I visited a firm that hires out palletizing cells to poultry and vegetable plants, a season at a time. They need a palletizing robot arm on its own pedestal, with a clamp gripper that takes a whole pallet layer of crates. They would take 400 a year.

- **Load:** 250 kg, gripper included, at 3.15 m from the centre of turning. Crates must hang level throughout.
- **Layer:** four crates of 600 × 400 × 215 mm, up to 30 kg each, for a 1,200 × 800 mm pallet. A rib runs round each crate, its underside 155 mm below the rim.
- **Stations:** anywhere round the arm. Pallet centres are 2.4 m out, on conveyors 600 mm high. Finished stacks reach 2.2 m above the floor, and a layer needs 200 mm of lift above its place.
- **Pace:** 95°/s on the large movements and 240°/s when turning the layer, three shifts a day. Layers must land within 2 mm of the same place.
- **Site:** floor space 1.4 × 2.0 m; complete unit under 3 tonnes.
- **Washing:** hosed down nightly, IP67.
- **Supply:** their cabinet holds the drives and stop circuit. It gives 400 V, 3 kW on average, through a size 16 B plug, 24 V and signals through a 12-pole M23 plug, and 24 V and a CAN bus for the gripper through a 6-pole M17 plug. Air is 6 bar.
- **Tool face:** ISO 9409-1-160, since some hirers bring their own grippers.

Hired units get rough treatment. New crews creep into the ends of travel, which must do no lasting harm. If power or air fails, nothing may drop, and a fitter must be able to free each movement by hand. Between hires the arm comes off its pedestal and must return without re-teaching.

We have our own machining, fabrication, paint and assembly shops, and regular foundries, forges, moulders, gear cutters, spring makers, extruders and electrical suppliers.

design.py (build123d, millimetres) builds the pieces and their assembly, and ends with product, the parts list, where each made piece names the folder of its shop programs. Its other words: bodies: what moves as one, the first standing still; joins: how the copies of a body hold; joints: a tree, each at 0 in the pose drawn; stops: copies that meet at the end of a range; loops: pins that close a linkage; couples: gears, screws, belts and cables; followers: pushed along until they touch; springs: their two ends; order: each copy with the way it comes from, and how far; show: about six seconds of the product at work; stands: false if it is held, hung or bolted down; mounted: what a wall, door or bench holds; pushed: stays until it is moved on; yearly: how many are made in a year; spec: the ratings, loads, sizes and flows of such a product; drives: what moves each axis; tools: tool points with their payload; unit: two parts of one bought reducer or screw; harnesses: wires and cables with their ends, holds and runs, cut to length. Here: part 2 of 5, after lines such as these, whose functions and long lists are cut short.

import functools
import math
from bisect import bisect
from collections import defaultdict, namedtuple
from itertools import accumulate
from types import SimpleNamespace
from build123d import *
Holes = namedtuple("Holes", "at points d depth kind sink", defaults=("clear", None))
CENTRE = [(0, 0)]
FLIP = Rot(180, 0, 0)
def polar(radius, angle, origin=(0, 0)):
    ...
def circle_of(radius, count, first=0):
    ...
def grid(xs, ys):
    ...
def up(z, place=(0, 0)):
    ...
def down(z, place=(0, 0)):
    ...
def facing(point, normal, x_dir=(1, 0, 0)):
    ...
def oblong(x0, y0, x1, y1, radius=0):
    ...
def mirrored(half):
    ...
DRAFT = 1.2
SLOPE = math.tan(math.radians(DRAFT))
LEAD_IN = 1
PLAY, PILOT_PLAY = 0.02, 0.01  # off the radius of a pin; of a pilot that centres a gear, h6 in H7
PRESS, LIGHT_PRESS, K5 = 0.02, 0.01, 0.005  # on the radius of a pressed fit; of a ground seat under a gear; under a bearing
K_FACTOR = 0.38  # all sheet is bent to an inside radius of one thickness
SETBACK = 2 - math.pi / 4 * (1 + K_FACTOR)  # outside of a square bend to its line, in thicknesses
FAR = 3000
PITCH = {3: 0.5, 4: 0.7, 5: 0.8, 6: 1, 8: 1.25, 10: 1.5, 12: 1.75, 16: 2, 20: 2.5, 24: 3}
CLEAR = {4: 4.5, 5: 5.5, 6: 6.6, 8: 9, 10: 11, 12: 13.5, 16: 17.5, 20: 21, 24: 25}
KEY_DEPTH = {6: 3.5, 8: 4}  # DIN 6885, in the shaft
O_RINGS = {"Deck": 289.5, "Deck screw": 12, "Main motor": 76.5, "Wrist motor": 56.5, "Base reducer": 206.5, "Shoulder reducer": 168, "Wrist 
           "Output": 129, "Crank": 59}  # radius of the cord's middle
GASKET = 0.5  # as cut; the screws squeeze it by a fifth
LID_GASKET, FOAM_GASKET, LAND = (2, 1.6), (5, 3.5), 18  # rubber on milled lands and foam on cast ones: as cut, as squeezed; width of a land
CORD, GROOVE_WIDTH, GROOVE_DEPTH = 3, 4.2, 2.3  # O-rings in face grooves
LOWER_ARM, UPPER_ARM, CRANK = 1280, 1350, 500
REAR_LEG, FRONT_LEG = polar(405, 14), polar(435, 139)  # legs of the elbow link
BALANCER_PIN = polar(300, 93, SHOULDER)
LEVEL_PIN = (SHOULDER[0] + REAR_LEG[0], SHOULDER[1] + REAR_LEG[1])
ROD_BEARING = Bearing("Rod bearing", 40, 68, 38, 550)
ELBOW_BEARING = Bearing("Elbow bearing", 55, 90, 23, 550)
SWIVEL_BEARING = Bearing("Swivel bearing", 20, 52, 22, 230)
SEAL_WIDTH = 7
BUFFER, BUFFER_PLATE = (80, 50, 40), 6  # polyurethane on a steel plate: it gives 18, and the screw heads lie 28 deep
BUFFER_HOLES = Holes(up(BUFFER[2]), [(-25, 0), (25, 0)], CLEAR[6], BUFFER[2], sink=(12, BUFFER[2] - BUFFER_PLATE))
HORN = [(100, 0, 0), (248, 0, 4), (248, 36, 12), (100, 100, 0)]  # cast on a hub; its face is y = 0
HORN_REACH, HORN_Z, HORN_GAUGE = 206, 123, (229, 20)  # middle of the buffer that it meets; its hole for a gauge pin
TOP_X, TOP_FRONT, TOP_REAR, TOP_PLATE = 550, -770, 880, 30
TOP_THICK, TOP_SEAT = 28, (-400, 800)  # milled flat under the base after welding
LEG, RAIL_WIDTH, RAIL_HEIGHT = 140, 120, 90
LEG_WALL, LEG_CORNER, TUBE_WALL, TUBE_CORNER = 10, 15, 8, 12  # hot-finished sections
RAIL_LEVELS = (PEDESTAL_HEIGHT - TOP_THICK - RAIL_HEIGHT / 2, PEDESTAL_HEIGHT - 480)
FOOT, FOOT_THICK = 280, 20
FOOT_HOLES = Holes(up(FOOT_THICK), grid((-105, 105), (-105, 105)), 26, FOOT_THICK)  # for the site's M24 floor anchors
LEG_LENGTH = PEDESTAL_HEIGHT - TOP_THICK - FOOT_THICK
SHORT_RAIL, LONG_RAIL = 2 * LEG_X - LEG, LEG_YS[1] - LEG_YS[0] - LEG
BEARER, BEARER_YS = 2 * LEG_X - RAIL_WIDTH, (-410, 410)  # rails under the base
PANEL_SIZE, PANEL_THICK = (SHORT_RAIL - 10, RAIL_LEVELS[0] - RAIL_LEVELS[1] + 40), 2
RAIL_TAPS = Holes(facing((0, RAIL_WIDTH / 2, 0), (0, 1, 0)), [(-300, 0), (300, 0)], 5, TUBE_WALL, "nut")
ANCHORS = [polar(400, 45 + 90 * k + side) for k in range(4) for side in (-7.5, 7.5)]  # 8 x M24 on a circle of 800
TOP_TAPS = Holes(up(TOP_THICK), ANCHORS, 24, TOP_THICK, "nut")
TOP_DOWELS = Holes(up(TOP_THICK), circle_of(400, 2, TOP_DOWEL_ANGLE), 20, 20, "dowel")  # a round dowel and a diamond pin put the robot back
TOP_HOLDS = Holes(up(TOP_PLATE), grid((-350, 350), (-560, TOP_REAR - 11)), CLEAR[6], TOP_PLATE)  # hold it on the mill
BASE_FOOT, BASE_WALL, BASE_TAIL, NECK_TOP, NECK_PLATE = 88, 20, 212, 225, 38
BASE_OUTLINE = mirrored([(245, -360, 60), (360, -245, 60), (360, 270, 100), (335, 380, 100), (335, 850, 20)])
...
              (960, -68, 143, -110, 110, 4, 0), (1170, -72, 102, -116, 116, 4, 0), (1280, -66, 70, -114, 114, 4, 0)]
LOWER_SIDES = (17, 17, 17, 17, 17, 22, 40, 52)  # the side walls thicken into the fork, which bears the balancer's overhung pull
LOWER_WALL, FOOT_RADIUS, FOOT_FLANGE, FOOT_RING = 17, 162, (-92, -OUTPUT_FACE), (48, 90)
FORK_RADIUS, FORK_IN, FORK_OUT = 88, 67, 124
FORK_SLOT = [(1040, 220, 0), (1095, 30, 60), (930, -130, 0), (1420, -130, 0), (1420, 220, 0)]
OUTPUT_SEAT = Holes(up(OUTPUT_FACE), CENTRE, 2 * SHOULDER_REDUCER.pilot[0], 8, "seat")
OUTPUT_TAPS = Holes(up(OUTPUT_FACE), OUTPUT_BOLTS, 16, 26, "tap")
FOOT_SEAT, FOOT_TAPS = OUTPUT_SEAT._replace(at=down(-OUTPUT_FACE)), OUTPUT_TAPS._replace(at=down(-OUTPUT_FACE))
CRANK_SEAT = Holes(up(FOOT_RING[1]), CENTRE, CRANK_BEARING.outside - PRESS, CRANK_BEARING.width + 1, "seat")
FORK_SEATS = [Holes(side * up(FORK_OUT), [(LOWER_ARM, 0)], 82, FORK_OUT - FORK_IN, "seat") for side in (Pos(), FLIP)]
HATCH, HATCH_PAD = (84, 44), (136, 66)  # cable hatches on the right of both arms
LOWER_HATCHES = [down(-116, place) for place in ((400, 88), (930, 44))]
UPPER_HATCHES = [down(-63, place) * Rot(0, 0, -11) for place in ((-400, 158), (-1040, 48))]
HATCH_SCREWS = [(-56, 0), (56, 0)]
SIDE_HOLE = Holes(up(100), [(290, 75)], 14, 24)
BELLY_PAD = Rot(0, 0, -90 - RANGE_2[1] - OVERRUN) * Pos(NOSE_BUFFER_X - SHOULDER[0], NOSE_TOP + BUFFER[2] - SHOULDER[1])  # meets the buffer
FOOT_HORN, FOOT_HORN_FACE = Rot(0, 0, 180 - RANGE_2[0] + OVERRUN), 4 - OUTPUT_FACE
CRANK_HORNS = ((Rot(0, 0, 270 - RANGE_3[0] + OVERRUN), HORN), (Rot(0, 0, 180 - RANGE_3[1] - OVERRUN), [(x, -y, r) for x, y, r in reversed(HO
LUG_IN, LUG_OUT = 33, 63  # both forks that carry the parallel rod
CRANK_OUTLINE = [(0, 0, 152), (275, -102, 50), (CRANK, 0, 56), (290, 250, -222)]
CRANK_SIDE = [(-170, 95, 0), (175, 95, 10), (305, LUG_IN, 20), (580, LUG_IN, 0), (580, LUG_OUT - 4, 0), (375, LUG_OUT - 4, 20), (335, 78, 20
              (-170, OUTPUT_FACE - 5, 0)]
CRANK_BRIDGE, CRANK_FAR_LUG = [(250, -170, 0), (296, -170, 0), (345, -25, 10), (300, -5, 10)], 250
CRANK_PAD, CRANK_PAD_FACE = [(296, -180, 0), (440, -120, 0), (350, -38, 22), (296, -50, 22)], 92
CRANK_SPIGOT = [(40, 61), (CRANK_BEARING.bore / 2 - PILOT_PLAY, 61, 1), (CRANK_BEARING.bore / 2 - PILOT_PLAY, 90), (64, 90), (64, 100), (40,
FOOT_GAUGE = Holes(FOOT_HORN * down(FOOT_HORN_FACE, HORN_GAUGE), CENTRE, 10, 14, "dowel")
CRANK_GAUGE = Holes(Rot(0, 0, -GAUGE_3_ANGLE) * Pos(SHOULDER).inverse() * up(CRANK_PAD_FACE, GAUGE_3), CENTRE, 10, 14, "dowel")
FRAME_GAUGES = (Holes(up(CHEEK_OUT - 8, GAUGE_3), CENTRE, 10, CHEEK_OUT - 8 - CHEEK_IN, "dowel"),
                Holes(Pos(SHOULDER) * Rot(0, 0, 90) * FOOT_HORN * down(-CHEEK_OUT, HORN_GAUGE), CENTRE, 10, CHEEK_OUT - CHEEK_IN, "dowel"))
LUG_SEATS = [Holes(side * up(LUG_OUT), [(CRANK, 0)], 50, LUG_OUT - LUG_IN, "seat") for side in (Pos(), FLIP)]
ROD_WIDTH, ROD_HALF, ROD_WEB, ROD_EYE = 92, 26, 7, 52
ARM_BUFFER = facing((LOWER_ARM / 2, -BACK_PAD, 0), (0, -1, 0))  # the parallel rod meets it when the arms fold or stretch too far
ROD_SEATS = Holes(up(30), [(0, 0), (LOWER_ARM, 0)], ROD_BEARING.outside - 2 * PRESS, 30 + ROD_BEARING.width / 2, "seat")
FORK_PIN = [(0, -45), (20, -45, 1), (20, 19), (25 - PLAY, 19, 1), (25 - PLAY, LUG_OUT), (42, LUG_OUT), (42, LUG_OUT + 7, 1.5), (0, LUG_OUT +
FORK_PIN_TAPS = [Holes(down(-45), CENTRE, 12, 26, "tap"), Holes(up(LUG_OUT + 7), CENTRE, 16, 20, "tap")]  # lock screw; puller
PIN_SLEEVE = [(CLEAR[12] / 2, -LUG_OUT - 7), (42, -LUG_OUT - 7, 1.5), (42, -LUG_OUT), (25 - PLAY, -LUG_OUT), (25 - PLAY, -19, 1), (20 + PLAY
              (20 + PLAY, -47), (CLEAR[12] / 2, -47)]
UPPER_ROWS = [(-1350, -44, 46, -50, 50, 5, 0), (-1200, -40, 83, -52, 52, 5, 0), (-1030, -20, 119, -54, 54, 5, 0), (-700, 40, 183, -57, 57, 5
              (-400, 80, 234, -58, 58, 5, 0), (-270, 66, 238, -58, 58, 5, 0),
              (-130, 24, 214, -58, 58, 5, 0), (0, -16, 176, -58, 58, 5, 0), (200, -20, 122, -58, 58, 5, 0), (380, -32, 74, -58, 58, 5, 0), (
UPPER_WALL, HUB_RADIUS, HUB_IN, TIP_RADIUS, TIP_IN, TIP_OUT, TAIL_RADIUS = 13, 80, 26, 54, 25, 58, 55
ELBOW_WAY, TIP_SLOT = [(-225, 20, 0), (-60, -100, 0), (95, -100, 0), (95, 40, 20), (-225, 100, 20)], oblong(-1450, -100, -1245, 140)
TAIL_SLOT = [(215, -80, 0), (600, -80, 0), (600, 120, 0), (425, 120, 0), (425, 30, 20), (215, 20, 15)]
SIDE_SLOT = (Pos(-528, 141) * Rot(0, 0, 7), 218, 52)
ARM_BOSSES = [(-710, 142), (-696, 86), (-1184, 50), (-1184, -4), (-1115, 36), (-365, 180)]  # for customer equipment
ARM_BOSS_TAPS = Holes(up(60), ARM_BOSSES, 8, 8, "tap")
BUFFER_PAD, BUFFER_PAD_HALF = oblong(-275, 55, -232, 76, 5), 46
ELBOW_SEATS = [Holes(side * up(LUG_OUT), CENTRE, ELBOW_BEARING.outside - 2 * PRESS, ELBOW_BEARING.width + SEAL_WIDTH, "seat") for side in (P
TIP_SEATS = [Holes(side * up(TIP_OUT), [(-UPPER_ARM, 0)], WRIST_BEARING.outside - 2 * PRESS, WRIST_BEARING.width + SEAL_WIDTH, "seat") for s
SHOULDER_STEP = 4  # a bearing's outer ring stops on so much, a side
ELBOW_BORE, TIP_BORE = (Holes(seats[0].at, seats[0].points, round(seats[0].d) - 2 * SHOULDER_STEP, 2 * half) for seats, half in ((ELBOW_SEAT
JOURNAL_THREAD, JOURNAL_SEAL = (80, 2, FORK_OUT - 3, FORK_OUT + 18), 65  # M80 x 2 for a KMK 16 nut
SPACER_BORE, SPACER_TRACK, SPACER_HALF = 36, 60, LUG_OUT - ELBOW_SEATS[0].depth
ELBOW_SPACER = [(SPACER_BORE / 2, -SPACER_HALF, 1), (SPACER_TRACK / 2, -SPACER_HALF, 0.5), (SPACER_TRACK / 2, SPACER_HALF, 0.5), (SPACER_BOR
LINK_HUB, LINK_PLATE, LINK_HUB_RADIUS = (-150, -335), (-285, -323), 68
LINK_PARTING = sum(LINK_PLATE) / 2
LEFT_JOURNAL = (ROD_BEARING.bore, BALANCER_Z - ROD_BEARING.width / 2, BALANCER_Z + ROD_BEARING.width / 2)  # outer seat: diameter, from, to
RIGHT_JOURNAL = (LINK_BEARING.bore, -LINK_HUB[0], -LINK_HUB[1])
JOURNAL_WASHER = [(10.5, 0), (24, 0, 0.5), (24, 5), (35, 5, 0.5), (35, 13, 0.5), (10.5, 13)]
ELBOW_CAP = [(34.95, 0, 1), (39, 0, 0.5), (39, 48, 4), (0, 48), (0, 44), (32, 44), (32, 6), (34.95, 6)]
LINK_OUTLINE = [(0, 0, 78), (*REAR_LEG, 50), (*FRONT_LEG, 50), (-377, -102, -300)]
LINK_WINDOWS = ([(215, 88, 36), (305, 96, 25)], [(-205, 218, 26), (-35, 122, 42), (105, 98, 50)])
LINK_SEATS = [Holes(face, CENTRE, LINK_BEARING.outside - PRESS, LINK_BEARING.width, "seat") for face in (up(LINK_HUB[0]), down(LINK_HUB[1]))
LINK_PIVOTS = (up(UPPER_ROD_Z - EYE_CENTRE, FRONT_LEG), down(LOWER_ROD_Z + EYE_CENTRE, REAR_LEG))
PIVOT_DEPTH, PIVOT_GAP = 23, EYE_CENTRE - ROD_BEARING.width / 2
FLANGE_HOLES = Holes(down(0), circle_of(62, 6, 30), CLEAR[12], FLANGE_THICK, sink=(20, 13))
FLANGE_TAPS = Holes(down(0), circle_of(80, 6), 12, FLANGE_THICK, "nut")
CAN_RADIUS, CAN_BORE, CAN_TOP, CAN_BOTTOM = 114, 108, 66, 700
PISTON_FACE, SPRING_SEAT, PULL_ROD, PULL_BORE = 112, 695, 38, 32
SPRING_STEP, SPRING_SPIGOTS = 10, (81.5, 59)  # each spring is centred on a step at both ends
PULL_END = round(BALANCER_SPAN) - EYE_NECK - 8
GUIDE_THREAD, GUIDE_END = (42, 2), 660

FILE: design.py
GUIDE_BUSH = [(14, GUIDE_END - 25), (GUIDE_THREAD[0] / 2, GUIDE_END - 25, 1.5), (GUIDE_THREAD[0] / 2, GUIDE_END - 4), (19.5, GUIDE_END - 4), (19.5, GUIDE_END),
              (PULL_BORE - 0.35, GUIDE_END, 1), (PULL_BORE - 0.35, SPRING_SEAT, 2), (14, SPRING_SEAT)]
PISTON_RADIUS, BAND = 105.5, (103, CAN_BORE - 1, 97, 107)  # its guide band, with room for a drawn tube's tolerance: radii, from, to
PISTON = [(PULL_BORE, 92), (PISTON_RADIUS, 92, 1), (PISTON_RADIUS, BAND[2]), (BAND[0], BAND[2]), (BAND[0], BAND[3]), (PISTON_RADIUS, BAND[3]),
          (PISTON_RADIUS, PISTON_FACE, 1), (SPRING_SPIGOTS[0], PISTON_FACE), (SPRING_SPIGOTS[0], PISTON_FACE + SPRING_STEP, 2), (SPRING_SPIGOTS[1], PISTON_FACE + SPRING_STEP),
          (SPRING_SPIGOTS[1], PISTON_FACE + 2 * SPRING_STEP, 2), (PULL_ROD + 0.1, PISTON_FACE + 2 * SPRING_STEP, 1), (PULL_ROD + 0.1, 100), (PULL_BORE, 100)]
PLUG_THREAD = (66, 2)
PULL_TUBE = [(PULL_BORE, 100), (PULL_ROD, 100, 1), (PULL_ROD, PULL_END, 1), (PLUG_THREAD[0] / 2, PULL_END), (PLUG_THREAD[0] / 2, PULL_END - 34), (PULL_BORE, PULL_END - 34)]
SWIVEL_AT, SWIVEL_SEAT = PULL_END - 8, (SWIVEL_BEARING.outside - PRESS) / 2
PLUG_FLOOR = PULL_END - 62  # clear of the head of the eye's screw, with room for the cap that keeps water out of the rod
ROD_PLUG = [(SWIVEL_SEAT, PLUG_FLOOR, 1), (31, PLUG_FLOOR, 1), (31, PULL_END - 30), (PLUG_THREAD[0] / 2, PULL_END - 30, 1.5), (PLUG_THREAD[0] / 2, PULL_END - 4), (31.5, PULL_END - 4), (31.5, PULL_END),
            (PULL_ROD, PULL_END), (PULL_ROD, PULL_END + 5, 1),
            (17, PULL_END + 5), (17, SWIVEL_AT), (SWIVEL_SEAT, SWIVEL_AT)]
SPANNER_HOLES = Holes(up(PULL_END + 5), circle_of(27, 2), 5, 7, "blind")  # backed out by 8, the plug sets the piston down on the cap and frees the pins
SWIVEL_SLEEVE = [(10.25, SWIVEL_AT), (14.5, SWIVEL_AT, 0.5), (14.5, PULL_END + 8, 0.5), (10.25, PULL_END + 8)]
# The springs work at every stroke of axis 2: they are shot-peened and preset, and their ends are ground
SPRING_PRELOAD = 110  # free length over the fitted one
OUTER_SPRING = (203, 19, 10.5, SPRING_SEAT - PISTON_FACE, "right")  # outside, wire, active coils, fitted length, hand
INNER_SPRING = (148, 14, 14, SPRING_SEAT - PISTON_FACE - 2 * SPRING_STEP, "left")  # 32 N/mm together, 3.4 to 13 kN
# The can is closed in a press. The pull rod is ground and hard-chromed, except at the end that is welded to the piston.

# ---------------------------------------------------------------- gripper: z = 0 is the tool flange
HUB_TOP, HUB_BOTTOM, DECK_PLATE, BEAM = 12, -85, 10, (50, 100, 3)
BEAM_CORNER = 4
BEAM_TOP = HUB_BOTTOM - DECK_PLATE
BELLY = BEAM_TOP - BEAM[1] - DECK_PLATE
GRIPPER_HUB = [(62, HUB_BOTTOM, 1), (100, HUB_BOTTOM, 1), (100, -8), (130, -8, 1), (130, HUB_TOP, 1), (100, HUB_TOP, 1), (100, 0), (62, 0)]
HUB_HOLES = Holes(up(0), FLANGE_TAPS.points, CLEAR[12], -HUB_BOTTOM)
HUB_DOWEL = Holes(up(0), [(0, -80)], 10, 13, "dowel")
HUB_TAPS = Holes(up(HUB_TOP), circle_of(120, 4, 45), 6, 12, "tap")
TRAY_RADIUS, TRAY_HEIGHT, TRAY_THICK, TRAY_HOLE, TRAY_CORNER = 315, 66, 3, 104, 8
LONG_BEAM, LONG_BEAM_Y, JAW_X, FASCIA_Y = 1360, 190, 300, 455
SHORT_BEAM = FASCIA_Y - DECK_PLATE - LONG_BEAM_Y - BEAM[0] / 2
SHORT_BEAM_X = 345
UPPER_PLATE = oblong(-330, -205, 330, 205, 25)
LOWER_PLATE = mirrored([(245, -205, 20), (162, -390, 10), (438, -390, 10), (385, -205, 20), (580, -205, 15), (580, 205, 15), (385, 205, 20), (438, 390, 10),
                        (162, 390, 10), (245, 205, 20)])
LOWER_WINDOWS = [oblong(-400, -140, -150, 140, 40), oblong(-110, -140, 105, 140, 40)]
END_PLATE = oblong(-250, -60, 250, 60, 15)
BEAM_CAP = oblong(-32, -56, 32, 50, 4)
BEAM_CAP_TAPS = Holes(up(DECK_PLATE), [(0, -38), (0, 38)], 6, DECK_PLATE, "nut")
FASCIA_TOP, FASCIA_HEIGHT, FASCIA_THICK = -88, 134, 2
FASCIA_FLAT = mirrored([(408, 0, 4), (412, 54, 10), (458, 96, 6), (458, FASCIA_HEIGHT + 10, 3)])
CRATE, CRATE_TOP, CRATE_INSET, CRATE_WALL = (600, 400, 215), -295, 21, 3  # 600 x 400 module
CENTRE_BAR, BAR_POST_Y = oblong(-40, -390, 40, 390, 8), 172  # keeps the crates' rims down where they meet
BAR_POST = BELLY - CRATE_TOP - DECK_PLATE - 2
JAW_TOP, JAW_HEIGHT, JAW_THICK, JAW_HOOK = -250, 205, 5, 25
JAW_STROKE, STROKE_LEFT = 40, 10  # the jaws shut on the crates with stroke left, so all their force clamps the layer, rim against rim
JAW_BEND = JAW_HEIGHT - SETBACK * JAW_THICK
JAW_END = round(JAW_BEND + JAW_HOOK - SETBACK * JAW_THICK, 1)
JAW_FLAT = mirrored([(160, 0, 8), (195, 46, 8), (255, 46, 8), (255, JAW_END, 3), (148, JAW_END, 3), (148, 188, 4), (122, 140, 8)])
SIDE_JAW_FLAT = mirrored([(290, 0, 8), (320, 46, 8), (360, 46, 8), (360, JAW_END, 3), (285, JAW_END, 3), (285, 188, 4), (262, 140, 8), (140, 140, 8), (117, 188, 4),
                          (117, JAW_END, 3), (42, JAW_END, 3), (42, 70, 15)])
JAW_SCREWS = [(-65, 19), (65, 19)]
CYLINDER, CYLINDER_BACK, CYLINDER_BORE, YOKE, GUIDE_RODS = (162, 124, 78), 152, 63, (158, 16, 70), (-62, 62)  # guided cylinder
CYLINDER_SCREWS = grid((-40, 40), (-104, -52))
CYLINDER_HOLES = Holes(down(-CYLINDER[2]), [(x, -y) for x, y in CYLINDER_SCREWS], CLEAR[8], CYLINDER[2], sink=(14, 7))
GRIP_X, GRIP_Y = CRATE[:2]
STATIONS = [Rot(0, 0, turn) * Pos(x, reach) for turn, x, reach in ((0, JAW_X, GRIP_Y), (0, -JAW_X, GRIP_Y), (180, JAW_X, GRIP_Y), (180, -JAW_X, GRIP_Y),
                                                                   (90, 0, GRIP_X), (270, 0, GRIP_X))]
VALVE_AT, VALVE_SIZE, VALVE_SCREWS = (240, 0), (120, 150, 60), [(-48, 0), (48, 0)]
DROP_AT, DROP_HOLE = (240, 0), 50  # cable way from the tray to the valves
TIE_ROW, PORT_PITCH = -130, 28
TIE_HOLES = [(TIE_ROW, PORT_PITCH * (k - 2.5)) for k in range(6)]
SENSOR_AT, SENSOR, SENSOR_SCREWS = (-108, -24), (44, 18, 32), [(-14, 0), (14, 0)]
TRAY_CLIP = (236, -150)
TRAY_HOLES = [Holes(up(TRAY_THICK), [*HUB_TAPS.points, TRAY_CLIP], CLEAR[6], TRAY_THICK), Holes(up(TRAY_THICK), [(240, -35)], DROP_HOLE, TRAY_THICK)]
BELLY_TAPS = [Holes(up(DECK_PLATE), [tuple((s * Pos(SENSOR_AT) * Pos(p)).position)[:2] for s in STATIONS[:4] for p in SENSOR_SCREWS], 4, DECK_PLATE, "nut"),
              Holes(up(DECK_PLATE), [tuple((s * Pos(p)).position)[:2] for s in STATIONS for p in CYLINDER_SCREWS], 8, DECK_PLATE, "nut"),
              Holes(up(DECK_PLATE, VALVE_AT), VALVE_SCREWS, 6, DECK_PLATE, "nut")]

# ---------------------------------------------------------------- cable brackets
TIE_THICK, TIE_BAR, TIE_FOOT = 2, (50, 12), 16
LOWER_TIE, UPPER_TIE, POST_TIE = 112, 62, 150  # from the foot to the middle of the bar
GLAND_BORES = {"Main": 14, "Wrist": 7.5, "Signal": 7.5}
CLIP_BORES = {"Trunk": TRUNK_BUSH[0], "Left": 28, "Right": 20, "Tray": 16}
BASE_CLIP_TAP = Holes(up(CLIP_RIB_TOP, (27, 522)), CENTRE, 6, 12, "tap")

# ---------------------------------------------------------------- holes of bought units
CARRIER_1_TAPS = Holes(down(0), NECK_HOLES.points, 20, 36, "blind")
CARRIER_HOLES = Holes(up(SHOULDER_REDUCER.carrier[2]), OUTPUT_BOLTS, CLEAR[16], SHOULDER_REDUCER.carrier[2])
CARRIER_4_TAPS = Holes(down(0), FLANGE_HOLES.points, 12, 22, "blind")
SLEEVE_TAPS = Holes(up(GEAR_LEVEL - NECK_TOP), WHEEL_HOLES.points, 8, 16, "blind")
YOKE_TAPS = Holes(facing((0, 0, JAW_TOP - BELLY), (0, 1, 0)), JAW_SCREWS, 10, YOKE[1], "nut")


# ================================================================ sketches and features that many pieces use
def outline(corners):
    """A polygon through (x, y, corner radius)."""
    with BuildSketch() as sketch:
        Polygon(*[corner[:2] for corner in corners], align=None)
        for x, y, *radius in corners:
            if any(radius):
                fillet(sketch.vertices().sort_by_distance((x, y, 0))[0], radius[0])
    return sketch.sketch


def belt(wheels):
    """The outline of a belt laid anticlockwise round circles (x, y, radius); a negative radius presses in from outside."""
    spans = []
    for (x0, y0, r0), (x1, y1, r1) in zip(wheels, [*wheels[1:], wheels[0]]):
        way = math.degrees(math.atan2(y1 - y0, x1 - x0) - math.acos((r0 - r1) / math.hypot(x1 - x0, y1 - y0)))
        spans.append((Vector(polar(r0, way, (x0, y0))), Vector(polar(r1, way, (x1, y1)))))
    with BuildSketch() as sketch:
        with BuildLine():
            for (start, end), (following, _) in zip(spans, [*spans[1:], spans[0]]):
                Line(start, end)
                TangentArc(end, following, tangent=end - start)
        make_face()
    return sketch.sketch


def disc(radius, place=(0, 0)):
    with BuildSketch() as sketch:
        with Locations(place):
            Circle(radius)
    return sketch.sketch


def oval(length, width):
    with BuildSketch() as sketch:
        SlotOverall(length, width)
    return sketch.sketch


def pierced(shape, *rows):
    """A sketch less rows of round holes (points, diameter) or other sketches."""
    with BuildSketch() as sketch:
        add(shape)
        for row in rows:
            if isinstance(row, tuple):
                with Locations(*row[0]):
                    Circle(row[1] / 2, mode=Mode.SUBTRACT)
            else:
                add(row, mode=Mode.SUBTRACT)
    return sketch.sketch


def chamfered(profile):
    """The points of a lathe profile (radius, z, chamfer)."""
    points = []
    for k, (r, z, *edge) in enumerate(profile):
        if not edge:
            points.append((r, z))
        for other in (profile[k - 1], profile[(k + 1) % len(profile)]) if edge else ():
            share = edge[0] / math.dist((r, z), other[:2])
            points.append((r + (other[0] - r) * share, z + (other[1] - z) * share))
    return points


def revolved(corners):
    with BuildPart() as part:
        revolve(Plane.XZ * outline(corners), Axis.Z)
    return part.part


def turned(profile, *holes):
    with BuildPart() as part:
        with BuildSketch(Plane.XZ):
            Polygon(*chamfered(profile), align=None)
        revolve(axis=Axis.Z)
        drill(*holes)
    return part.part


def sleeve(inner, outer, z0, z1):
    return turned([(inner, z0), (outer, z0), (outer, z1), (inner, z1)])


def prism(sketch, z0, z1):
    with BuildPart() as part:
        extrude(Pos(0, 0, z0) * sketch, z1 - z0, dir=(0, 0, 1))
    return part.part


def drafted(sketch, parting, *ends, edge=0):
    """The sketch lies at the parting and is drawn with draft to each end, where its edge is rounded."""
    with BuildPart() as part:
        for end in ends:
            face = (Pos(0, 0, parting) * sketch).face()
            extrude(face if (face.normal_at().Z > 0) == (end > parting) else -face, abs(end - parting), taper=DRAFT)
        if edge:
            fillet([e for end in ends for e in part.edges().filter_by_position(Axis.Z, end - 0.01, end + 0.01)], edge)
    return part.part


def boss(radius, root, face, place=(0, 0), edge=3):
    """A round cast boss, of that radius at its face."""
    return Pos(*place) * revolved([(0, root, 0), (radius + abs(face - root) * SLOPE, root, 0), (radius, face, edge), (0, face, 0)])


def pitch_of(holes):
    return 1.5 if holes.kind == "fine" else PITCH[holes.d]


def tap_drill(holes):
    return {8: 6.8, 12: 10.2}.get(holes.d, holes.d - pitch_of(holes))


def spots(holes, lift=0):
    return [holes.at * Pos(x, y, lift) for x, y in holes.points]


def drill(*patterns):
    """Cuts the patterns into the piece that is being built."""
    for holes in patterns:
        r, depth = holes.d / 2, holes.depth
        wall = [(r, 1), (r, -depth)]
        if holes.kind == "tap":
            wall += [(tap_drill(holes) / 2, -depth), (tap_drill(holes) / 2, -depth - 2 * pitch_of(holes))]
        elif holes.kind == "seat":
            wall = [(r + LEAD_IN, 0), (r, -LEAD_IN), (r, -depth)]
        elif holes.kind == "dowel":
            wall[1] = (r, -depth - 1)
        elif holes.kind != "blind":
            wall[1] = (r, -depth - 0.5)
        if holes.sink:
            wall[:1] = [(holes.sink[0] / 2, 1), (holes.sink[0] / 2, -holes.sink[1]), (r, -holes.sink[1])]
        tool = revolved([(0, wall[0][1]), *wall, (0, wall[-1][1])])
        add([place * tool for place in spots(holes)], mode=Mode.SUBTRACT)


def folded(flat, thick, *bends):
    """Sheet folded along lines across y: (line, angle). What lies before the first line stays flat on z = 0."""
    at, start = Pos(), -FAR
    with BuildPart() as part:
        for line, angle in (*bends, (FAR, 0)):
            half = math.radians(abs(angle)) * thick * (1 + K_FACTOR) / 2
            leg = prism(flat, 0, thick) & prism(outline(oblong(-FAR, start, FAR, line - half)), 0, thick)
            add([at * solid for solid in leg.solids()])
            if angle:
                hinge = Vector(0, line - half, 2 * thick if angle > 0 else -thick)
                for face in leg.faces().filter_by_position(Axis.Y, hinge.Y - 0.001, hinge.Y + 0.001):
                    add(at * Solid.revolve(face, abs(angle), Axis(hinge, (angle, 0, 0))))
                at = at * Pos(hinge) * Rot(angle, 0, 0) * Pos(-hinge) * Pos(0, -2 * half, 0)
            start = line + half
    return part.part


def gear_outline(teeth):
    """Involute teeth of 20 degrees, the first on +x."""
    pitch = MODULE * teeth / 2
    base, root, tip = pitch * math.cos(math.radians(20)), pitch - 1.25 * MODULE, pitch + MODULE

    def involute(radius):
        angle = math.acos(min(base / radius, 1))
        return math.degrees(math.tan(angle) - angle)

    def flank(radius, side, middle):
        return polar(radius, middle + side * (90 / teeth - math.degrees(BACKLASH / 2 / pitch) + involute(pitch) - involute(radius)))

    start, edges = max(base, root), []
    for k in range(teeth):
        middle = 360 * k / teeth
        for side in (-1, 1):
            edges.append(Edge.make_three_point_arc(*(flank(radius, side, middle) for radius in (start, pitch, tip))))
            if start > root:
                edges.append(Edge.make_line(flank(root, side, middle), flank(start, side, middle)))
        edges.append(Edge.make_three_point_arc(flank(tip, -1, middle), polar(tip, middle), flank(tip, 1, middle)))
        edges.append(Edge.make_line(flank(root, 1, middle), flank(root, -1, middle + 360 / teeth)))
    return Face(Wire(edges))


def cross_section(x, y0, y1, z0, z1, fullness, mid):
    """A rounded box section across x, widest at the parting z = mid, with draft on both halves."""
    y, half, edges = (y0 + y1) / 2, (y1 - y0) / 2, []
    for high in (z1 - mid, z0 - mid):
        lean = 1.5 * SLOPE * abs(high)
        turns = [k * math.pi / 400 for k in range(401)]
        rise = [abs(math.sin(t)) ** (2 / fullness) if 0 < k < 400 else 0 for k, t in enumerate(turns)]
        fine = [Vector(x, y + (half - lean * r) * math.copysign(abs(math.cos(t)) ** (2 / fullness), math.cos(t)), mid + high * r) for t, r in zip(turns, rise)]
        run = [0, *accumulate((b - a).length for a, b in zip(fine, fine[1:]))]
        marks = [(bisect(run, run[-1] * k / 16) - 1, run[-1] * k / 16) for k in range(1, 16)]
        points = [fine[0], *(fine[i] + (fine[i + 1] - fine[i]) * ((s - run[i]) / (run[i + 1] - run[i])) for i, s in marks), fine[-1]]
        ways = [Vector(0, -lean, way * high).normalized() * (run[-1] / 16) for way in (1, -1)]
        edges.append(Edge.make_spline(points, ways, parameters=list(range(17)), scale=False))
    return Wire(edges)


def evened(rows, count=24):
    """Rows at even steps, on curves that pass through the given ones and never overshoot them."""
    steps = [b[0] - a[0] for a, b in zip(rows, rows[1:])]
    rates = [[(v - u) / h for u, v in zip(a, b)] for a, b, h in zip(rows, rows[1:], steps)]
    slopes = [rates[0], *([2 * p * q / (p + q) if p * q > 0 else 0 for p, q in zip(a, b)] for a, b in zip(rates, rates[1:])), rates[-1]]
    for i in range(count):
        s, k = i * sum(steps) / (count - 1), 0
        while k < len(steps) - 1 and s > steps[k]:
            s, k = s - steps[k], k + 1
        t, h = s / steps[k], steps[k]
        yield [(1 + 2 * t) * (1 - t) ** 2 * a + t * (1 - t) ** 2 * h * p + t * t * (3 - 2 * t) * b + t * t * (t - 1) * h * q
               for a, b, p, q in zip(rows[k], rows[k + 1], slopes[k], slopes[k + 1])]


def limb(rows, wall=0, sides=None):
    """A smooth arm along x through rows (x, y0, y1, z0, z1, fullness, parting); with a wall, the room inside it, open at both ends. sides: the wall along z, row by row."""
    rows = [[x, y0 + wall, y1 - wall, z0 + side, z1 - side, *rest] for (x, y0, y1, z0, z1, *rest), side in zip(rows, sides or [wall] * len(rows))]
    rows[0][0] -= bool(wall)
    rows[-1][0] += bool(wall)
    return Solid.make_loft([cross_section(*row) for row in evened(rows)])


def pivot_holes(face):
    """The seat and thread of a rod's pin in a lug."""
    return Holes(face, CENTRE, ROD_BEARING.bore, PIVOT_DEPTH, "seat"), Holes(face * up(-PIVOT_DEPTH), CENTRE, 16, PIVOT_LUG - PIVOT_DEPTH, "nut")


def hatch_taps(hatch):
    return Holes(hatch, HATCH_SCREWS, 6, 10, "tap")


def buffer_taps(seat):
    return Holes(seat, BUFFER_HOLES.points, 6, 12, "tap")


def grown(corners, width):
    with BuildSketch() as sketch:
        offset(outline(corners), width)
    return sketch.sketch


def lid(shape, taps, thick, *openings):
    """A flat cover over those threads, or with a window its gasket."""
    screws = [tuple(place.position)[:2] for place in spots(taps)]
    with BuildPart() as part:
        extrude(pierced(shape, (screws, CLEAR[taps.d]), *openings), thick)
    return part.part


# ================================================================ pedestal
def box_tube(width, height, wall, corner, length):
    with BuildPart() as part:
        with BuildSketch(Plane.YZ):
            RectangleRounded(width, height, corner)
            RectangleRounded(width - 2 * wall, height - 2 * wall, corner - wall, mode=Mode.SUBTRACT)
        extrude(amount=length / 2, both=True)
    return part.part


def make_pedestal_leg():
    return box_tube(LEG, LEG, LEG_WALL, LEG_CORNER, LEG_LENGTH)


def make_long_rail():
    return box_tube(RAIL_WIDTH, RAIL_HEIGHT, TUBE_WALL, TUBE_CORNER, LONG_RAIL)


def make_cross_rail():
    return box_tube(RAIL_WIDTH, RAIL_HEIGHT, TUBE_WALL, TUBE_CORNER, SHORT_RAIL)


def make_bearer():
    return box_tube(RAIL_WIDTH, RAIL_HEIGHT, TUBE_WALL, TUBE_CORNER, BEARER)


def make_front_rail():
    with BuildPart() as part:
        add(make_cross_rail())
        drill(RAIL_TAPS)
    return part.part


def make_pedestal_foot():
    with BuildPart() as part:
        with BuildSketch():
            RectangleRounded(FOOT, FOOT, 20)
        extrude(amount=FOOT_THICK)
        drill(FOOT_HOLES)
    return part.part


def pedestal_top_blank():
    return prism(outline(oblong(-TOP_X, TOP_FRONT, TOP_X, TOP_REAR, 15)), 0, TOP_PLATE)


def make_pedestal_top():
    with BuildPart() as part:
        add(pedestal_top_blank())
        add(prism(outline(oblong(-FAR, TOP_SEAT[0], FAR, TOP_SEAT[1])), TOP_THICK, TOP_PLATE), mode=Mode.SUBTRACT)
        drill(TOP_TAPS, TOP_DOWELS, TOP_HOLDS)
    return part.part


def make_pedestal_panel():
    span = (RAIL_LEVELS[0] - RAIL_LEVELS[1]) / 2
    with BuildPart() as part:
        with BuildSketch():
            RectangleRounded(*PANEL_SIZE, 5)
            with Locations(*grid([x for x, _ in RAIL_TAPS.points], (-span, span))):
                Circle(CLEAR[RAIL_TAPS.d] / 2 + 0.5, mode=Mode.SUBTRACT)
        extrude(amount=PANEL_THICK)
    return part.part


# ================================================================ base and axis 1
def base_room():
    """The ribbed hollow under the base, with the way out for the harness"""
    with BuildPart() as part:
        extrude(outline(BASE_POCKET), BASE_FOOT - BASE_WALL)
        fillet(part.edges().group_by(Axis.Z)[-1], 8)
        add(revolved(NECK_ROOM))
        with BuildSketch():
            with Locations(*ANCHORS):
                Circle(ANCHOR_BOSS)
            with Locations(*TOP_DOWELS.points):
                Circle(DOWEL_BOSS)
            for side in (-7.5, 7.5):
                with PolarLocations(290, 4, 45 + side):
                    SlotOverall(240, BASE_RIB)
        extrude(amount=NECK_TOP, mode=Mode.SUBTRACT)
        extrude(outline(TAIL_HATCH), BASE_FOOT + 1)
        extrude(outline(CLIP_RIB), CLIP_RIB_TOP, mode=Mode.SUBTRACT)
        extrude(TAIL_FACE * outline(TAIL_WINDOW), 70, both=True)
    return part.part


def stop_ears():
    gap = DOG_TRAVEL + DOG_HALF + (EAR_TOP - DOG_LEVEL + DOG_RADIUS - 1) * SLOPE
    with BuildPart() as part:
        add(drafted(outline(EARS), BASE_FOOT - 2, EAR_TOP, edge=4))
        add(drafted(outline(oblong(-60, -gap, 60, gap, 10)), EAR_TOP, EAR_ROOT, edge=6), mode=Mode.SUBTRACT)
    return part.part


@functools.cache
def base_skin():
    with BuildPart() as part:
        add(drafted(outline(BASE_OUTLINE), 0, BASE_TAIL))
        extrude(Plane.YZ * outline(TAIL_SIDE), FAR, both=True, mode=Mode.INTERSECT)
        add([drafted(outline(well), BASE_TAIL, BASE_FOOT, edge=6) for well in (TAIL_TRAY, TAIL_BOX)], mode=Mode.SUBTRACT)
        add(drafted(outline(BASE_OUTLINE), 0, BASE_FOOT, edge=7))
        split(bisect_by=Plane(TAIL_FACE), keep=Keep.BOTTOM)
        add(revolved(NECK))
        add(STOP_AT * stop_ears())
    return part.part


def make_base():
    with BuildPart() as part:
        add(base_skin())
        add(base_room(), mode=Mode.SUBTRACT)
        drill(NECK_SEAT, NECK_HOLES, ANCHOR_HOLES, BASE_DOWELS, TAIL_TAPS, POINTER_TAPS, BASE_CLIP_TAP, EARTH_TAP, LID_TAPS, *HOIST_TAPS, *SIDE_TAPS, DOG_BAR_SEAT, NECK_GAUGE)
    return part.part


def make_base_lid():
    return lid(grown(TAIL_BOX, LAND), LID_TAPS, PLATE_THICK)


def make_base_gasket():
    return lid(grown(TAIL_BOX, LAND), LID_TAPS, LID_GASKET[0], outline(TAIL_BOX))


def make_plate_gasket():
    return lid(outline(CONNECTOR_PLATE), TAIL_TAPS._replace(at=Pos()), FOAM_GASKET[0], outline(TAIL_WINDOW))


def make_stop_dog():
    return turned(STOP_DOG)


def pressed_pin(d, length):
    return [(0, 0), (d / 2 + PRESS, 0, LEAD_IN), (d / 2 + PRESS, length, LEAD_IN), (0, length)]


def make_stop_pin():
    return turned(pressed_pin(*STOP_PIN))


def make_dog_bar():
    return turned(pressed_pin(*DOG_BAR))


def pointer_flat():
    return pierced(outline(POINTER_FLAT), ([(y, x) for x, y in POINTER_TAPS.points], CLEAR[6])), PLATE_THICK, *POINTER_BENDS


def make_calibration_bracket():
    return folded(*pointer_flat())


def make_connector_plate():
    with BuildPart() as part:
        with BuildSketch():
            add(pierced(outline(CONNECTOR_PLATE), (TAIL_TAPS.points, CLEAR[6])))
            for name, x in SOCKET_XS.items():
                with Locations((x, 0)):
                    Circle(SOCKETS[name][0] / 2 + 0.2, mode=Mode.SUBTRACT)
            with Locations(POWER_AT):
                RectangleRounded(*POWER_CUTOUT, 2, mode=Mode.SUBTRACT)
        extrude(amount=PLATE_THICK)
        drill(POWER_TAPS)
    return part.part


@functools.cache
def gear_housing_casting():
    width, depth, height = SCALLOP
    scallop = drafted(outline(oblong(-depth, -width / 2, depth, width / 2, 14)), RING_BOTTOM, RING_BOTTOM + height, edge=8)
    with BuildPart() as part:
        add(revolved(RING_SECTION))
        with PolarLocations(RING_RADIUS, RIB_COUNT, MOTOR_1_ANGLE + 180 / RIB_COUNT):
            add(scallop, mode=Mode.SUBTRACT)
    return part.part


def o_ring_groove(face, radius):
    add(face * sleeve(radius - CORD / 2, radius - CORD / 2 + GROOVE_WIDTH, -GROOVE_DEPTH, 0), mode=Mode.SUBTRACT)


def deck_screw_mouths():
    return [place * FLIP for place in spots(RING_HOLES, -RING_HOLES.depth)]

def make_gear_housing():
    with BuildPart() as part:
        add(gear_housing_casting())
        drill(RING_SEAT, RING_TAPS, RING_HOLES, RING_DOWELS, DRAIN_TAP, STOP_PIN_SEAT, SKIRT_GAUGE, *RIB_TAPS)
        o_ring_groove(up(DECK_BOTTOM), O_RINGS["Deck"])
        for mouth in deck_screw_mouths():
            o_ring_groove(mouth, O_RINGS["Deck screw"])
    return part.part


def make_gear_wheel():
    with BuildPart() as part:
        extrude(gear_outline(WHEEL_TEETH), GEAR_WIDTH, dir=(0, 0, 1))
        add(sleeve(0, WHEEL_RECESS / 2, WHEEL_WEB, GEAR_WIDTH), mode=Mode.SUBTRACT)
        Hole(WHEEL_BORE / 2)
        drill(WHEEL_HOLES)
    return part.part


def keyed_bore(d, key):
    """Bore and keyway to DIN 6885."""
    width, height = key
    with BuildSketch() as sketch:
        Circle(d / 2)
        Rectangle(d / 2 + height - KEY_DEPTH[width] + 0.3, width, align=(Align.MIN, Align.CENTER))
    return sketch.sketch


def make_pinion():
    with BuildPart() as part:
        extrude(gear_outline(PINION_TEETH), GEAR_WIDTH, dir=(0, 0, 1))
        extrude(disc(PINION_HUB), MAIN.gear_to - MAIN.gear_from)
        extrude(keyed_bore(MAIN.end, MAIN.key), MAIN.gear_to - MAIN.gear_from, mode=Mode.SUBTRACT)
    return part.part


def make_cable_guide():
    return turned(GUIDE_PROFILE, GUIDE_HOLES)


def make_guide_lid():
    with BuildPart() as part:
        extrude(pierced(disc(GUIDE_RIM), (CENTRE, TRUNK_BUSH[1]), (GUIDE_HOLES.points, GUIDE_HOLES.d)), PLATE_THICK)
    return part.part


# ================================================================ frame and shoulder
@functools.cache
def frame_skin():
    balancer_face, level_face = (pivot.position.Z for pivot in FRAME_PIVOTS)
    with BuildPart() as part:
        # two cheeks, joined by the nose and the deck
        add(drafted(belt(CHEEK), 0, -CHEEK_OUT, CHEEK_OUT, edge=CHEEK_EDGE))
        add(drafted(outline(STOP_BLOCK), 0, 8 - CHEEK_OUT, CHEEK_OUT - 8, edge=4))
        Box(FAR, FAR, 2 * CHEEK_IN, mode=Mode.SUBTRACT)
        split(bisect_by=Plane(DECK_PLAN * up(DECK_BOTTOM)))
        extrude(outline(NOSE), CHEEK_IN, both=True)
        inner = HORN_Z - BUFFER[1] / 2
        add([prism(outline(HEEL), -CHEEK_IN, -inner), prism(outline(HEEL), inner, CHEEK_IN), prism(outline(SHELF), inner, CHEEK_IN)])
        extrude(Plane((-500, NOSE_WINDOW[0], 0), (0, 0, 1), (1, 0, 0)) * oval(*NOSE_WINDOW[1:]), 150, mode=Mode.SUBTRACT)
        deck = prism(outline(DECK), DECK_BOTTOM, DECK_TOP)
        add(DECK_PLAN * deck.fillet(6, deck.edges().group_by(Axis.Z)[-1]))
        add(DECK_PLAN * Pos(MOTOR_1) * sleeve(0, MAIN.flange[0], DECK_TOP - 10, MOTOR_1_FACE))
        # lug of the balancer, bracket of the levelling rod
        add(drafted(belt(BALANCER_LUG), balancer_face - PIVOT_LUG, balancer_face - 4, edge=6))
        add(boss(32, balancer_face - 10, balancer_face, BALANCER_PIN, 0))
        add(drafted(belt(LEVEL_BRACKET), *BRACKET_FACES, edge=8))
        add(boss(PIVOT_BOSS - 5, BRACKET_FACES[0] - 5, level_face, LEVEL_PIN))
        add(boss(24, BRACKET_FACES[0], level_face + PIVOT_LUG, LEVEL_PIN), mode=Mode.SUBTRACT)
        add([Pos(place) * sleeve(0, radius, 25 - CHEEK_OUT, CHEEK_OUT - 25) for radius, place in CHEEK_CORES], mode=Mode.SUBTRACT)
    return part.part


def board_room():
    """The compartment of the measurement board"""
    with BuildPart() as part:
        add(prism(outline(CHEEK_POCKET), 16 - CHEEK_OUT, -POCKET_FLOOR))
        add(prism(outline(BOARD_WINDOW), -CHEEK_OUT - 10, -POCKET_FLOOR))
    return part.part


def battery_room():
    with BuildPart() as part:
        add(prism(outline(CHEEK_POCKET), POCKET_FLOOR, CHEEK_OUT - 14))
        add(prism(outline(BATTERY_WINDOW), POCKET_FLOOR, CHEEK_OUT + 10))
        add(prism(Pos(OVAL_AT) * oval(*OVAL), POCKET_FLOOR, CHEEK_OUT + 10))
    return part.part


def gear_chamber():
    with BuildPart() as part:
        add(DECK_PLAN * sleeve(0, CHAMBER_RADIUS, DECK_BOTTOM - 10, CHAMBER_TOP))
        add(DECK_PLAN * Pos(polar(CHAMBER_RADIUS - 15, MOTOR_1_ANGLE)) * sleeve(0, PINION_ROOM + 15, DECK_BOTTOM - 10, CHAMBER_TOP))
        add([place * sleeve(0, 14, -MOTOR_1_TAPS.depth - 11, 0) for place in spots(MOTOR_1_TAPS)], mode=Mode.SUBTRACT)
        add(DECK_PLAN * Pos(MOTOR_1) * sleeve(0, PINION_ROOM, DECK_BOTTOM - 10, MOTOR_1_FACE + 10))
        add(DECK_PLAN * sleeve(0, CENTRE_SEAT.d / 2 - SHOULDER_STEP, DECK_BOTTOM - 10, DECK_TOP + 10))
    return part.part


def make_frame():
    with BuildPart() as part:
        add(frame_skin())
        add([board_room(), battery_room(), gear_chamber()], mode=Mode.SUBTRACT)
        drill(*CHEEK_MOUTHS, *CHEEK_SEATS, *CHEEK_TAPS, *RIM_TAPS, *pivot_holes(FRAME_PIVOTS[0]), *pivot_holes(FRAME_PIVOTS[1]))
        drill(DECK_TAPS, DECK_DOWELS, CENTRE_SEAT, FILL_TAP, GUIDE_TAPS, MOTOR_1_SEAT, MOTOR_1_TAPS)
        drill(BATTERY_TAPS, BOARD_COVER_TAPS, BOARD_TAPS, BOARD_WAY, SPARE_TAPS, DECK_CLIP_TAPS, DECK_EARTH_TAP, NOSE_TAPS)
        drill(*FORK_TAPS, *EDGE_TAPS, RIM_NOTCH, *FRAME_GAUGES, *map(buffer_taps, FRAME_BUFFERS))
        o_ring_groove(MOTOR_1_SEAT.at, O_RINGS["Main motor"])
    return part.part


@functools.cache
def shoulder_cover_casting():
    with BuildPart() as part:
        add(revolved(COVER_SECTION))
        add([boss(8, 4, COVER_RIM, place, 0) for place in COVER_HOLES.points])
        add([boss(17, 12, COVER_FACE, place, 0) for place in OIL_TAPS.points[:2]])
        add(drafted(outline(DRAIN_BOSS), 12, COVER_FACE))
    return part.part


def make_shoulder_cover():
    with BuildPart() as part:
        add(shoulder_cover_casting())
        drill(COVER_SEAT, COVER_TAPS, COVER_HOLES, OIL_TAPS)
        o_ring_groove(up(COVER_FACE), O_RINGS["Main motor"])
    return part.part


def make_cover_gasket():
    with BuildPart() as part:
        extrude(pierced(disc(COVER_RADIUS), (CENTRE, COVER_PILOT + 2), (COVER_HOLES.points, COVER_HOLES.d)), GASKET)
    return part.part


def make_board_cover():
    return lid(grown(BOARD_WINDOW, LAND), BOARD_COVER_TAPS, BOARD_COVER_THICK, (BUTTONS, BUTTON + 0.4))


def make_board_gasket():
    return lid(grown(BOARD_WINDOW, LAND), BOARD_COVER_TAPS, LID_GASKET[0], outline(BOARD_WINDOW))


def make_battery_cover():
    return lid(outline(BATTERY_COVER), BATTERY_TAPS, PLATE_THICK)


def make_battery_gasket():
    return lid(outline(BATTERY_COVER), BATTERY_TAPS, LID_GASKET[0], outline(BATTERY_WINDOW))


def make_measurement_board():
    with BuildPart() as part:
        with BuildSketch():
            Rectangle(*BOARD_SIZE)
            with Locations(*BOARD_TAPS.points):
                Circle(4.3 / 2, mode=Mode.SUBTRACT)
        extrude(amount=BOARD_THICK)
    return part.part


# ================================================================ servo motors, in two sizes
def make_motor_housing(m):
    return turned(m.housing, m.flange_holes, m.body_taps)


def make_motor_shield(m):
    return turned(m.shield, m.shield_holes, m.cover_taps, m.brake_taps, m.lead_hole, m.earth_tap)


def key_seats(m):
    return [facing((d / 2 - KEY_DEPTH[m.key[0]], 0, middle), (1, 0, 0), (0, 0, 1)) for d, middle in m.keyed]


def make_motor_shaft(m):
    width, height = m.key
    with BuildPart() as part:
        add(turned(m.shaft, m.end_tap, m.tip_tap))
        for seat, length in zip(key_seats(m), m.key_lengths):
            extrude(seat * oval(length, width), height, mode=Mode.SUBTRACT)
    return part.part


def motor_cover_outline(m, inset=0):
    """The round of the motor with its terminal box."""
    reach, half = m.box
    with BuildSketch() as sketch:
        Circle(m.radius - inset)
        add(outline(oblong(0, inset - half, reach - inset, half - inset, 16 - inset)))
        fillet(sketch.vertices().group_by(Axis.X)[0], 10 + inset)
    return sketch.sketch


def motor_cover_hollow(m):
    with BuildSketch() as inside:
        add(pierced(motor_cover_outline(m, COVER_WALL), (m.cover_taps.points, 16)))
        fillet([v for v in inside.vertices() if abs(Vector(v).length - m.radius + COVER_WALL) < 0.01 and min(math.dist(tuple(v)[:2], p) for p in m.cover_taps.points) < 9], 5)
    return inside.sketch


def motor_cover_casting(m):
    reach, half = m.box
    with BuildPart() as part:
        add(drafted(motor_cover_outline(m), m.rim, m.length, edge=9))
        add(drafted(motor_cover_hollow(m), m.rim, m.length - COVER_WALL, edge=3), mode=Mode.SUBTRACT)
        floor = pierced(outline(oblong(0, 3 - half, reach - 3, half - 3, 13)), disc(m.radius - COVER_WALL))  # closes the terminal box where it overhangs
        add(prism(floor, m.rim, m.rim + COVER_WALL))
    return part.part


def make_motor_gasket(m):
    with BuildPart() as part:
        window = pierced(disc(m.radius - COVER_WALL), (m.cover_taps.points, 16))
        extrude(pierced(disc(m.radius), window, (m.cover_taps.points, CLEAR[6])), GASKET)
    return part.part


def make_motor_cover(m):
    with BuildPart() as part:
        add(motor_cover_casting(m))
        drill(m.cover_holes, m.gland_holes)
    return part.part


# ================================================================ arms
def hatch_pad(hatch):
    return hatch * drafted(oval(*HATCH_PAD), -16, 0)


def hatch_way(hatch):
    return hatch * prism(oval(*HATCH), -40, 10)


def shoulder_bore(seats, z0, z1):
    """The cored bore behind bearing seats."""
    return [Pos(tuple(place.position)[:2]) * sleeve(0, round(seats.d) / 2 - SHOULDER_STEP, z0, z1) for place in spots(seats)]


@functools.cache
def lower_arm_skin():
    with BuildPart() as part:
        add(limb(LOWER_ROWS))
        add([hatch_pad(hatch) for hatch in LOWER_HATCHES])
        add(drafted(BELLY_PAD * outline(oblong(-31, 0, 31, 60, 5)), 0, -98, 72))
        add(drafted(Pos(ARM_BUFFER.position) * outline(oblong(-48, 0, 48, 40, 6)), 0, -30, 30))
    return part.part


def lower_arm_bosses():
    return [boss(FOOT_RADIUS, *FOOT_FLANGE, edge=6), boss(FOOT_RADIUS, *FOOT_RING, edge=6),
            *[boss(FORK_RADIUS, side * (FORK_IN - 2), side * FORK_OUT, (LOWER_ARM, 0), 6) for side in (1, -1)]]


@functools.cache
def lower_arm_casting():
    with BuildPart() as part:
        add(lower_arm_skin())
        add(limb(LOWER_ROWS, LOWER_WALL, LOWER_SIDES), mode=Mode.SUBTRACT)
        add([hatch_way(hatch) for hatch in LOWER_HATCHES], mode=Mode.SUBTRACT)
        add(lower_arm_bosses())
        add(drafted(FOOT_HORN * outline(HORN), FOOT_FLANGE[0], FOOT_HORN_FACE))
        extrude(outline(FORK_SLOT), FORK_IN, both=True, mode=Mode.SUBTRACT)
        add(shoulder_bore(CRANK_SEAT, 30, 100), mode=Mode.SUBTRACT)
    return part.part


def make_lower_arm():
    with BuildPart() as part:
        add(lower_arm_casting())
        drill(FOOT_SEAT, FOOT_TAPS, CRANK_SEAT, *FORK_SEATS, *map(hatch_taps, LOWER_HATCHES), buffer_taps(ARM_BUFFER), FOOT_GAUGE, SIDE_HOLE)
        o_ring_groove(FOOT_SEAT.at, O_RINGS["Output"])
    return part.part


@functools.cache
def crank_casting():
    with BuildPart() as part:
        extrude(Plane.XZ * outline(CRANK_SIDE), 200, both=True)
        add(prism(outline(oblong(CRANK_FAR_LUG, -200, 580, 200)), 4 - LUG_OUT, -LUG_IN))
        add(prism(outline(CRANK_BRIDGE), -LUG_IN, LUG_OUT))
        add(drafted(outline(CRANK_PAD), LUG_OUT - 10, CRANK_PAD_FACE))
        add(drafted(belt(CRANK_OUTLINE), 0, -OUTPUT_FACE, OUTPUT_FACE), mode=Mode.INTERSECT)
        add([drafted(turn * outline(horn), CRANK_SIDE[0][1], OUTPUT_FACE - 5) for turn, horn in CRANK_HORNS])
        add(boss(140, OUTPUT_FACE - 10, OUTPUT_FACE, edge=0))
        add([boss(48, side * (LUG_OUT - 10), side * LUG_OUT, (CRANK, 0), 0) for side in (1, -1)])
        add(turned(CRANK_SPIGOT))
        Hole(CRANK_SPIGOT[0][0])
    return part.part


def make_crank():
    with BuildPart() as part:
        add(crank_casting())
        drill(OUTPUT_SEAT, OUTPUT_TAPS, *LUG_SEATS, CRANK_GAUGE)
        for ring in ("Output", "Crank"):
            o_ring_groove(OUTPUT_SEAT.at, O_RINGS[ring])
    return part.part


@functools.cache
def parallel_rod_casting():
    with BuildPart() as part:
        add(drafted(Pos(LOWER_ARM / 2, 0) * oval(LOWER_ARM + 60, ROD_WIDTH), 0, -ROD_HALF, ROD_HALF, edge=6))
        for side in (1, -1):
            add([boss(ROD_EYE, 0, side * ROD_SEATS.at.position.Z, place) for place in ROD_SEATS.points])
            add(drafted(Pos(LOWER_ARM / 2, 0) * oval(LOWER_ARM - 130, ROD_WIDTH - 34), side * ROD_HALF, side * ROD_WEB, edge=10), mode=Mode.SUBTRACT)
        add(shoulder_bore(ROD_SEATS, -40, 40), mode=Mode.SUBTRACT)
    return part.part


def make_parallel_rod():
    with BuildPart() as part:
        add(parallel_rod_casting())
        drill(ROD_SEATS)
    return part.part


@functools.cache
def upper_arm_skin():
    place, length, width = SIDE_SLOT
    with BuildPart() as part:
        add(limb(UPPER_ROWS))
        add([hatch_pad(hatch) for hatch in UPPER_HATCHES])
        add(drafted(place * oval(length + 40, width + 28), 46, 61, edge=2))
        add([boss(15, 42, ARM_BOSS_TAPS.at.position.Z, point, 2) for point in ARM_BOSSES])
        add(drafted(outline(BUFFER_PAD), 0, -BUFFER_PAD_HALF, BUFFER_PAD_HALF))
    return part.part


def upper_arm_bosses():
    sizes = ((HUB_RADIUS, HUB_IN, LUG_OUT, 0), (TIP_RADIUS, TIP_IN, TIP_OUT, -UPPER_ARM), (TAIL_RADIUS, LUG_IN, LUG_OUT, CRANK))
    return [boss(radius, side * inner, side * outer, (x, 0)) for radius, inner, outer, x in sizes for side in (1, -1)]


def side_slot():
    place, length, width = SIDE_SLOT
    return prism(place * oval(length, width), 20, 70)


@functools.cache
def upper_arm_casting():
    with BuildPart() as part:
        add(upper_arm_skin())
        add(limb(UPPER_ROWS, UPPER_WALL), mode=Mode.SUBTRACT)
        add([side_slot(), *map(hatch_way, UPPER_HATCHES)], mode=Mode.SUBTRACT)
        for corners, half in ((ELBOW_WAY, HUB_IN), (TIP_SLOT, TIP_IN), (TAIL_SLOT, LUG_IN)):
            extrude(outline(corners), half, both=True, mode=Mode.SUBTRACT)
        add(upper_arm_bosses())
    return part.part


def make_upper_arm():
    with BuildPart() as part:
        add(upper_arm_casting())
        drill(ELBOW_BORE, TIP_BORE, *ELBOW_SEATS, *TIP_SEATS, *LUG_SEATS, ARM_BOSS_TAPS, *map(hatch_taps, UPPER_HATCHES))
    return part.part


def make_fork_pin():
    return turned(FORK_PIN, *FORK_PIN_TAPS)


def make_pin_sleeve():
    return turned(PIN_SLEEVE)


def journal_profile(seat, start, end):
    """From the spacer outward: its pilot, the bearing's seat, the seal's track, the press fit in the fork, the thread, and the outer seat."""
    thread, _, first, last = JOURNAL_THREAD
    shoulder, fit = LUG_OUT - SEAL_WIDTH, FORK_SEATS[0].d / 2 + 2 * PRESS
    pilot, collar = SPACER_BORE / 2 - 2 * PLAY, seat / 2 + 4
    return [(10.5, SPACER_HALF - 8), (pilot, SPACER_HALF - 8, 1), (pilot, SPACER_HALF + 1), (ELBOW_BEARING.bore / 2, SPACER_HALF + 1, 1), (ELBOW_BEARING.bore / 2, shoulder),
            (JOURNAL_SEAL / 2, shoulder, 1), (JOURNAL_SEAL / 2, FORK_IN), (fit, FORK_IN, 1),
            (fit, first - 5), (thread / 2 - 1.5, first - 5), (thread / 2 - 1.5, first), (thread / 2, first), (thread / 2, last, 1.5), (36, last),
            (36, start - 6, 1), (collar, start - 6), (collar, start), (seat / 2, start), (seat / 2, end - 1, 1), (10.5, end - 1)]


def make_elbow_spacer():
    return turned(ELBOW_SPACER)


def make_left_journal():
    return turned(journal_profile(*LEFT_JOURNAL))


def make_right_journal():
    return turned(journal_profile(*RIGHT_JOURNAL))


def make_journal_washer():
    return turned(JOURNAL_WASHER)


def make_elbow_cap():
    return turned(ELBOW_CAP)


# ================================================================ levelling linkage
@functools.cache
def elbow_link_casting():
    front_face, rear_face = (pivot.position.Z for pivot in LINK_PIVOTS)
    with BuildPart() as part:
        add(drafted(belt(LINK_OUTLINE), LINK_PARTING, *LINK_PLATE, edge=7))
        add([drafted(belt(window), face, LINK_PARTING) for window in LINK_WINDOWS for face in LINK_PLATE], mode=Mode.SUBTRACT)
        add([boss(LINK_HUB_RADIUS - 4, LINK_PARTING, face) for face in LINK_HUB])
        add([boss(PIVOT_BOSS - 6, LINK_PARTING, face, REAR_LEG) for face in (rear_face, rear_face + PIVOT_LUG)])
        add(boss(PIVOT_BOSS - 7, LINK_PARTING, front_face, FRONT_LEG))
        add(boss(22, LINK_PLATE[1], front_face - PIVOT_LUG, FRONT_LEG), mode=Mode.SUBTRACT)
        add(shoulder_bore(LINK_SEATS[0], LINK_HUB[1], LINK_HUB[0]), mode=Mode.SUBTRACT)
    return part.part
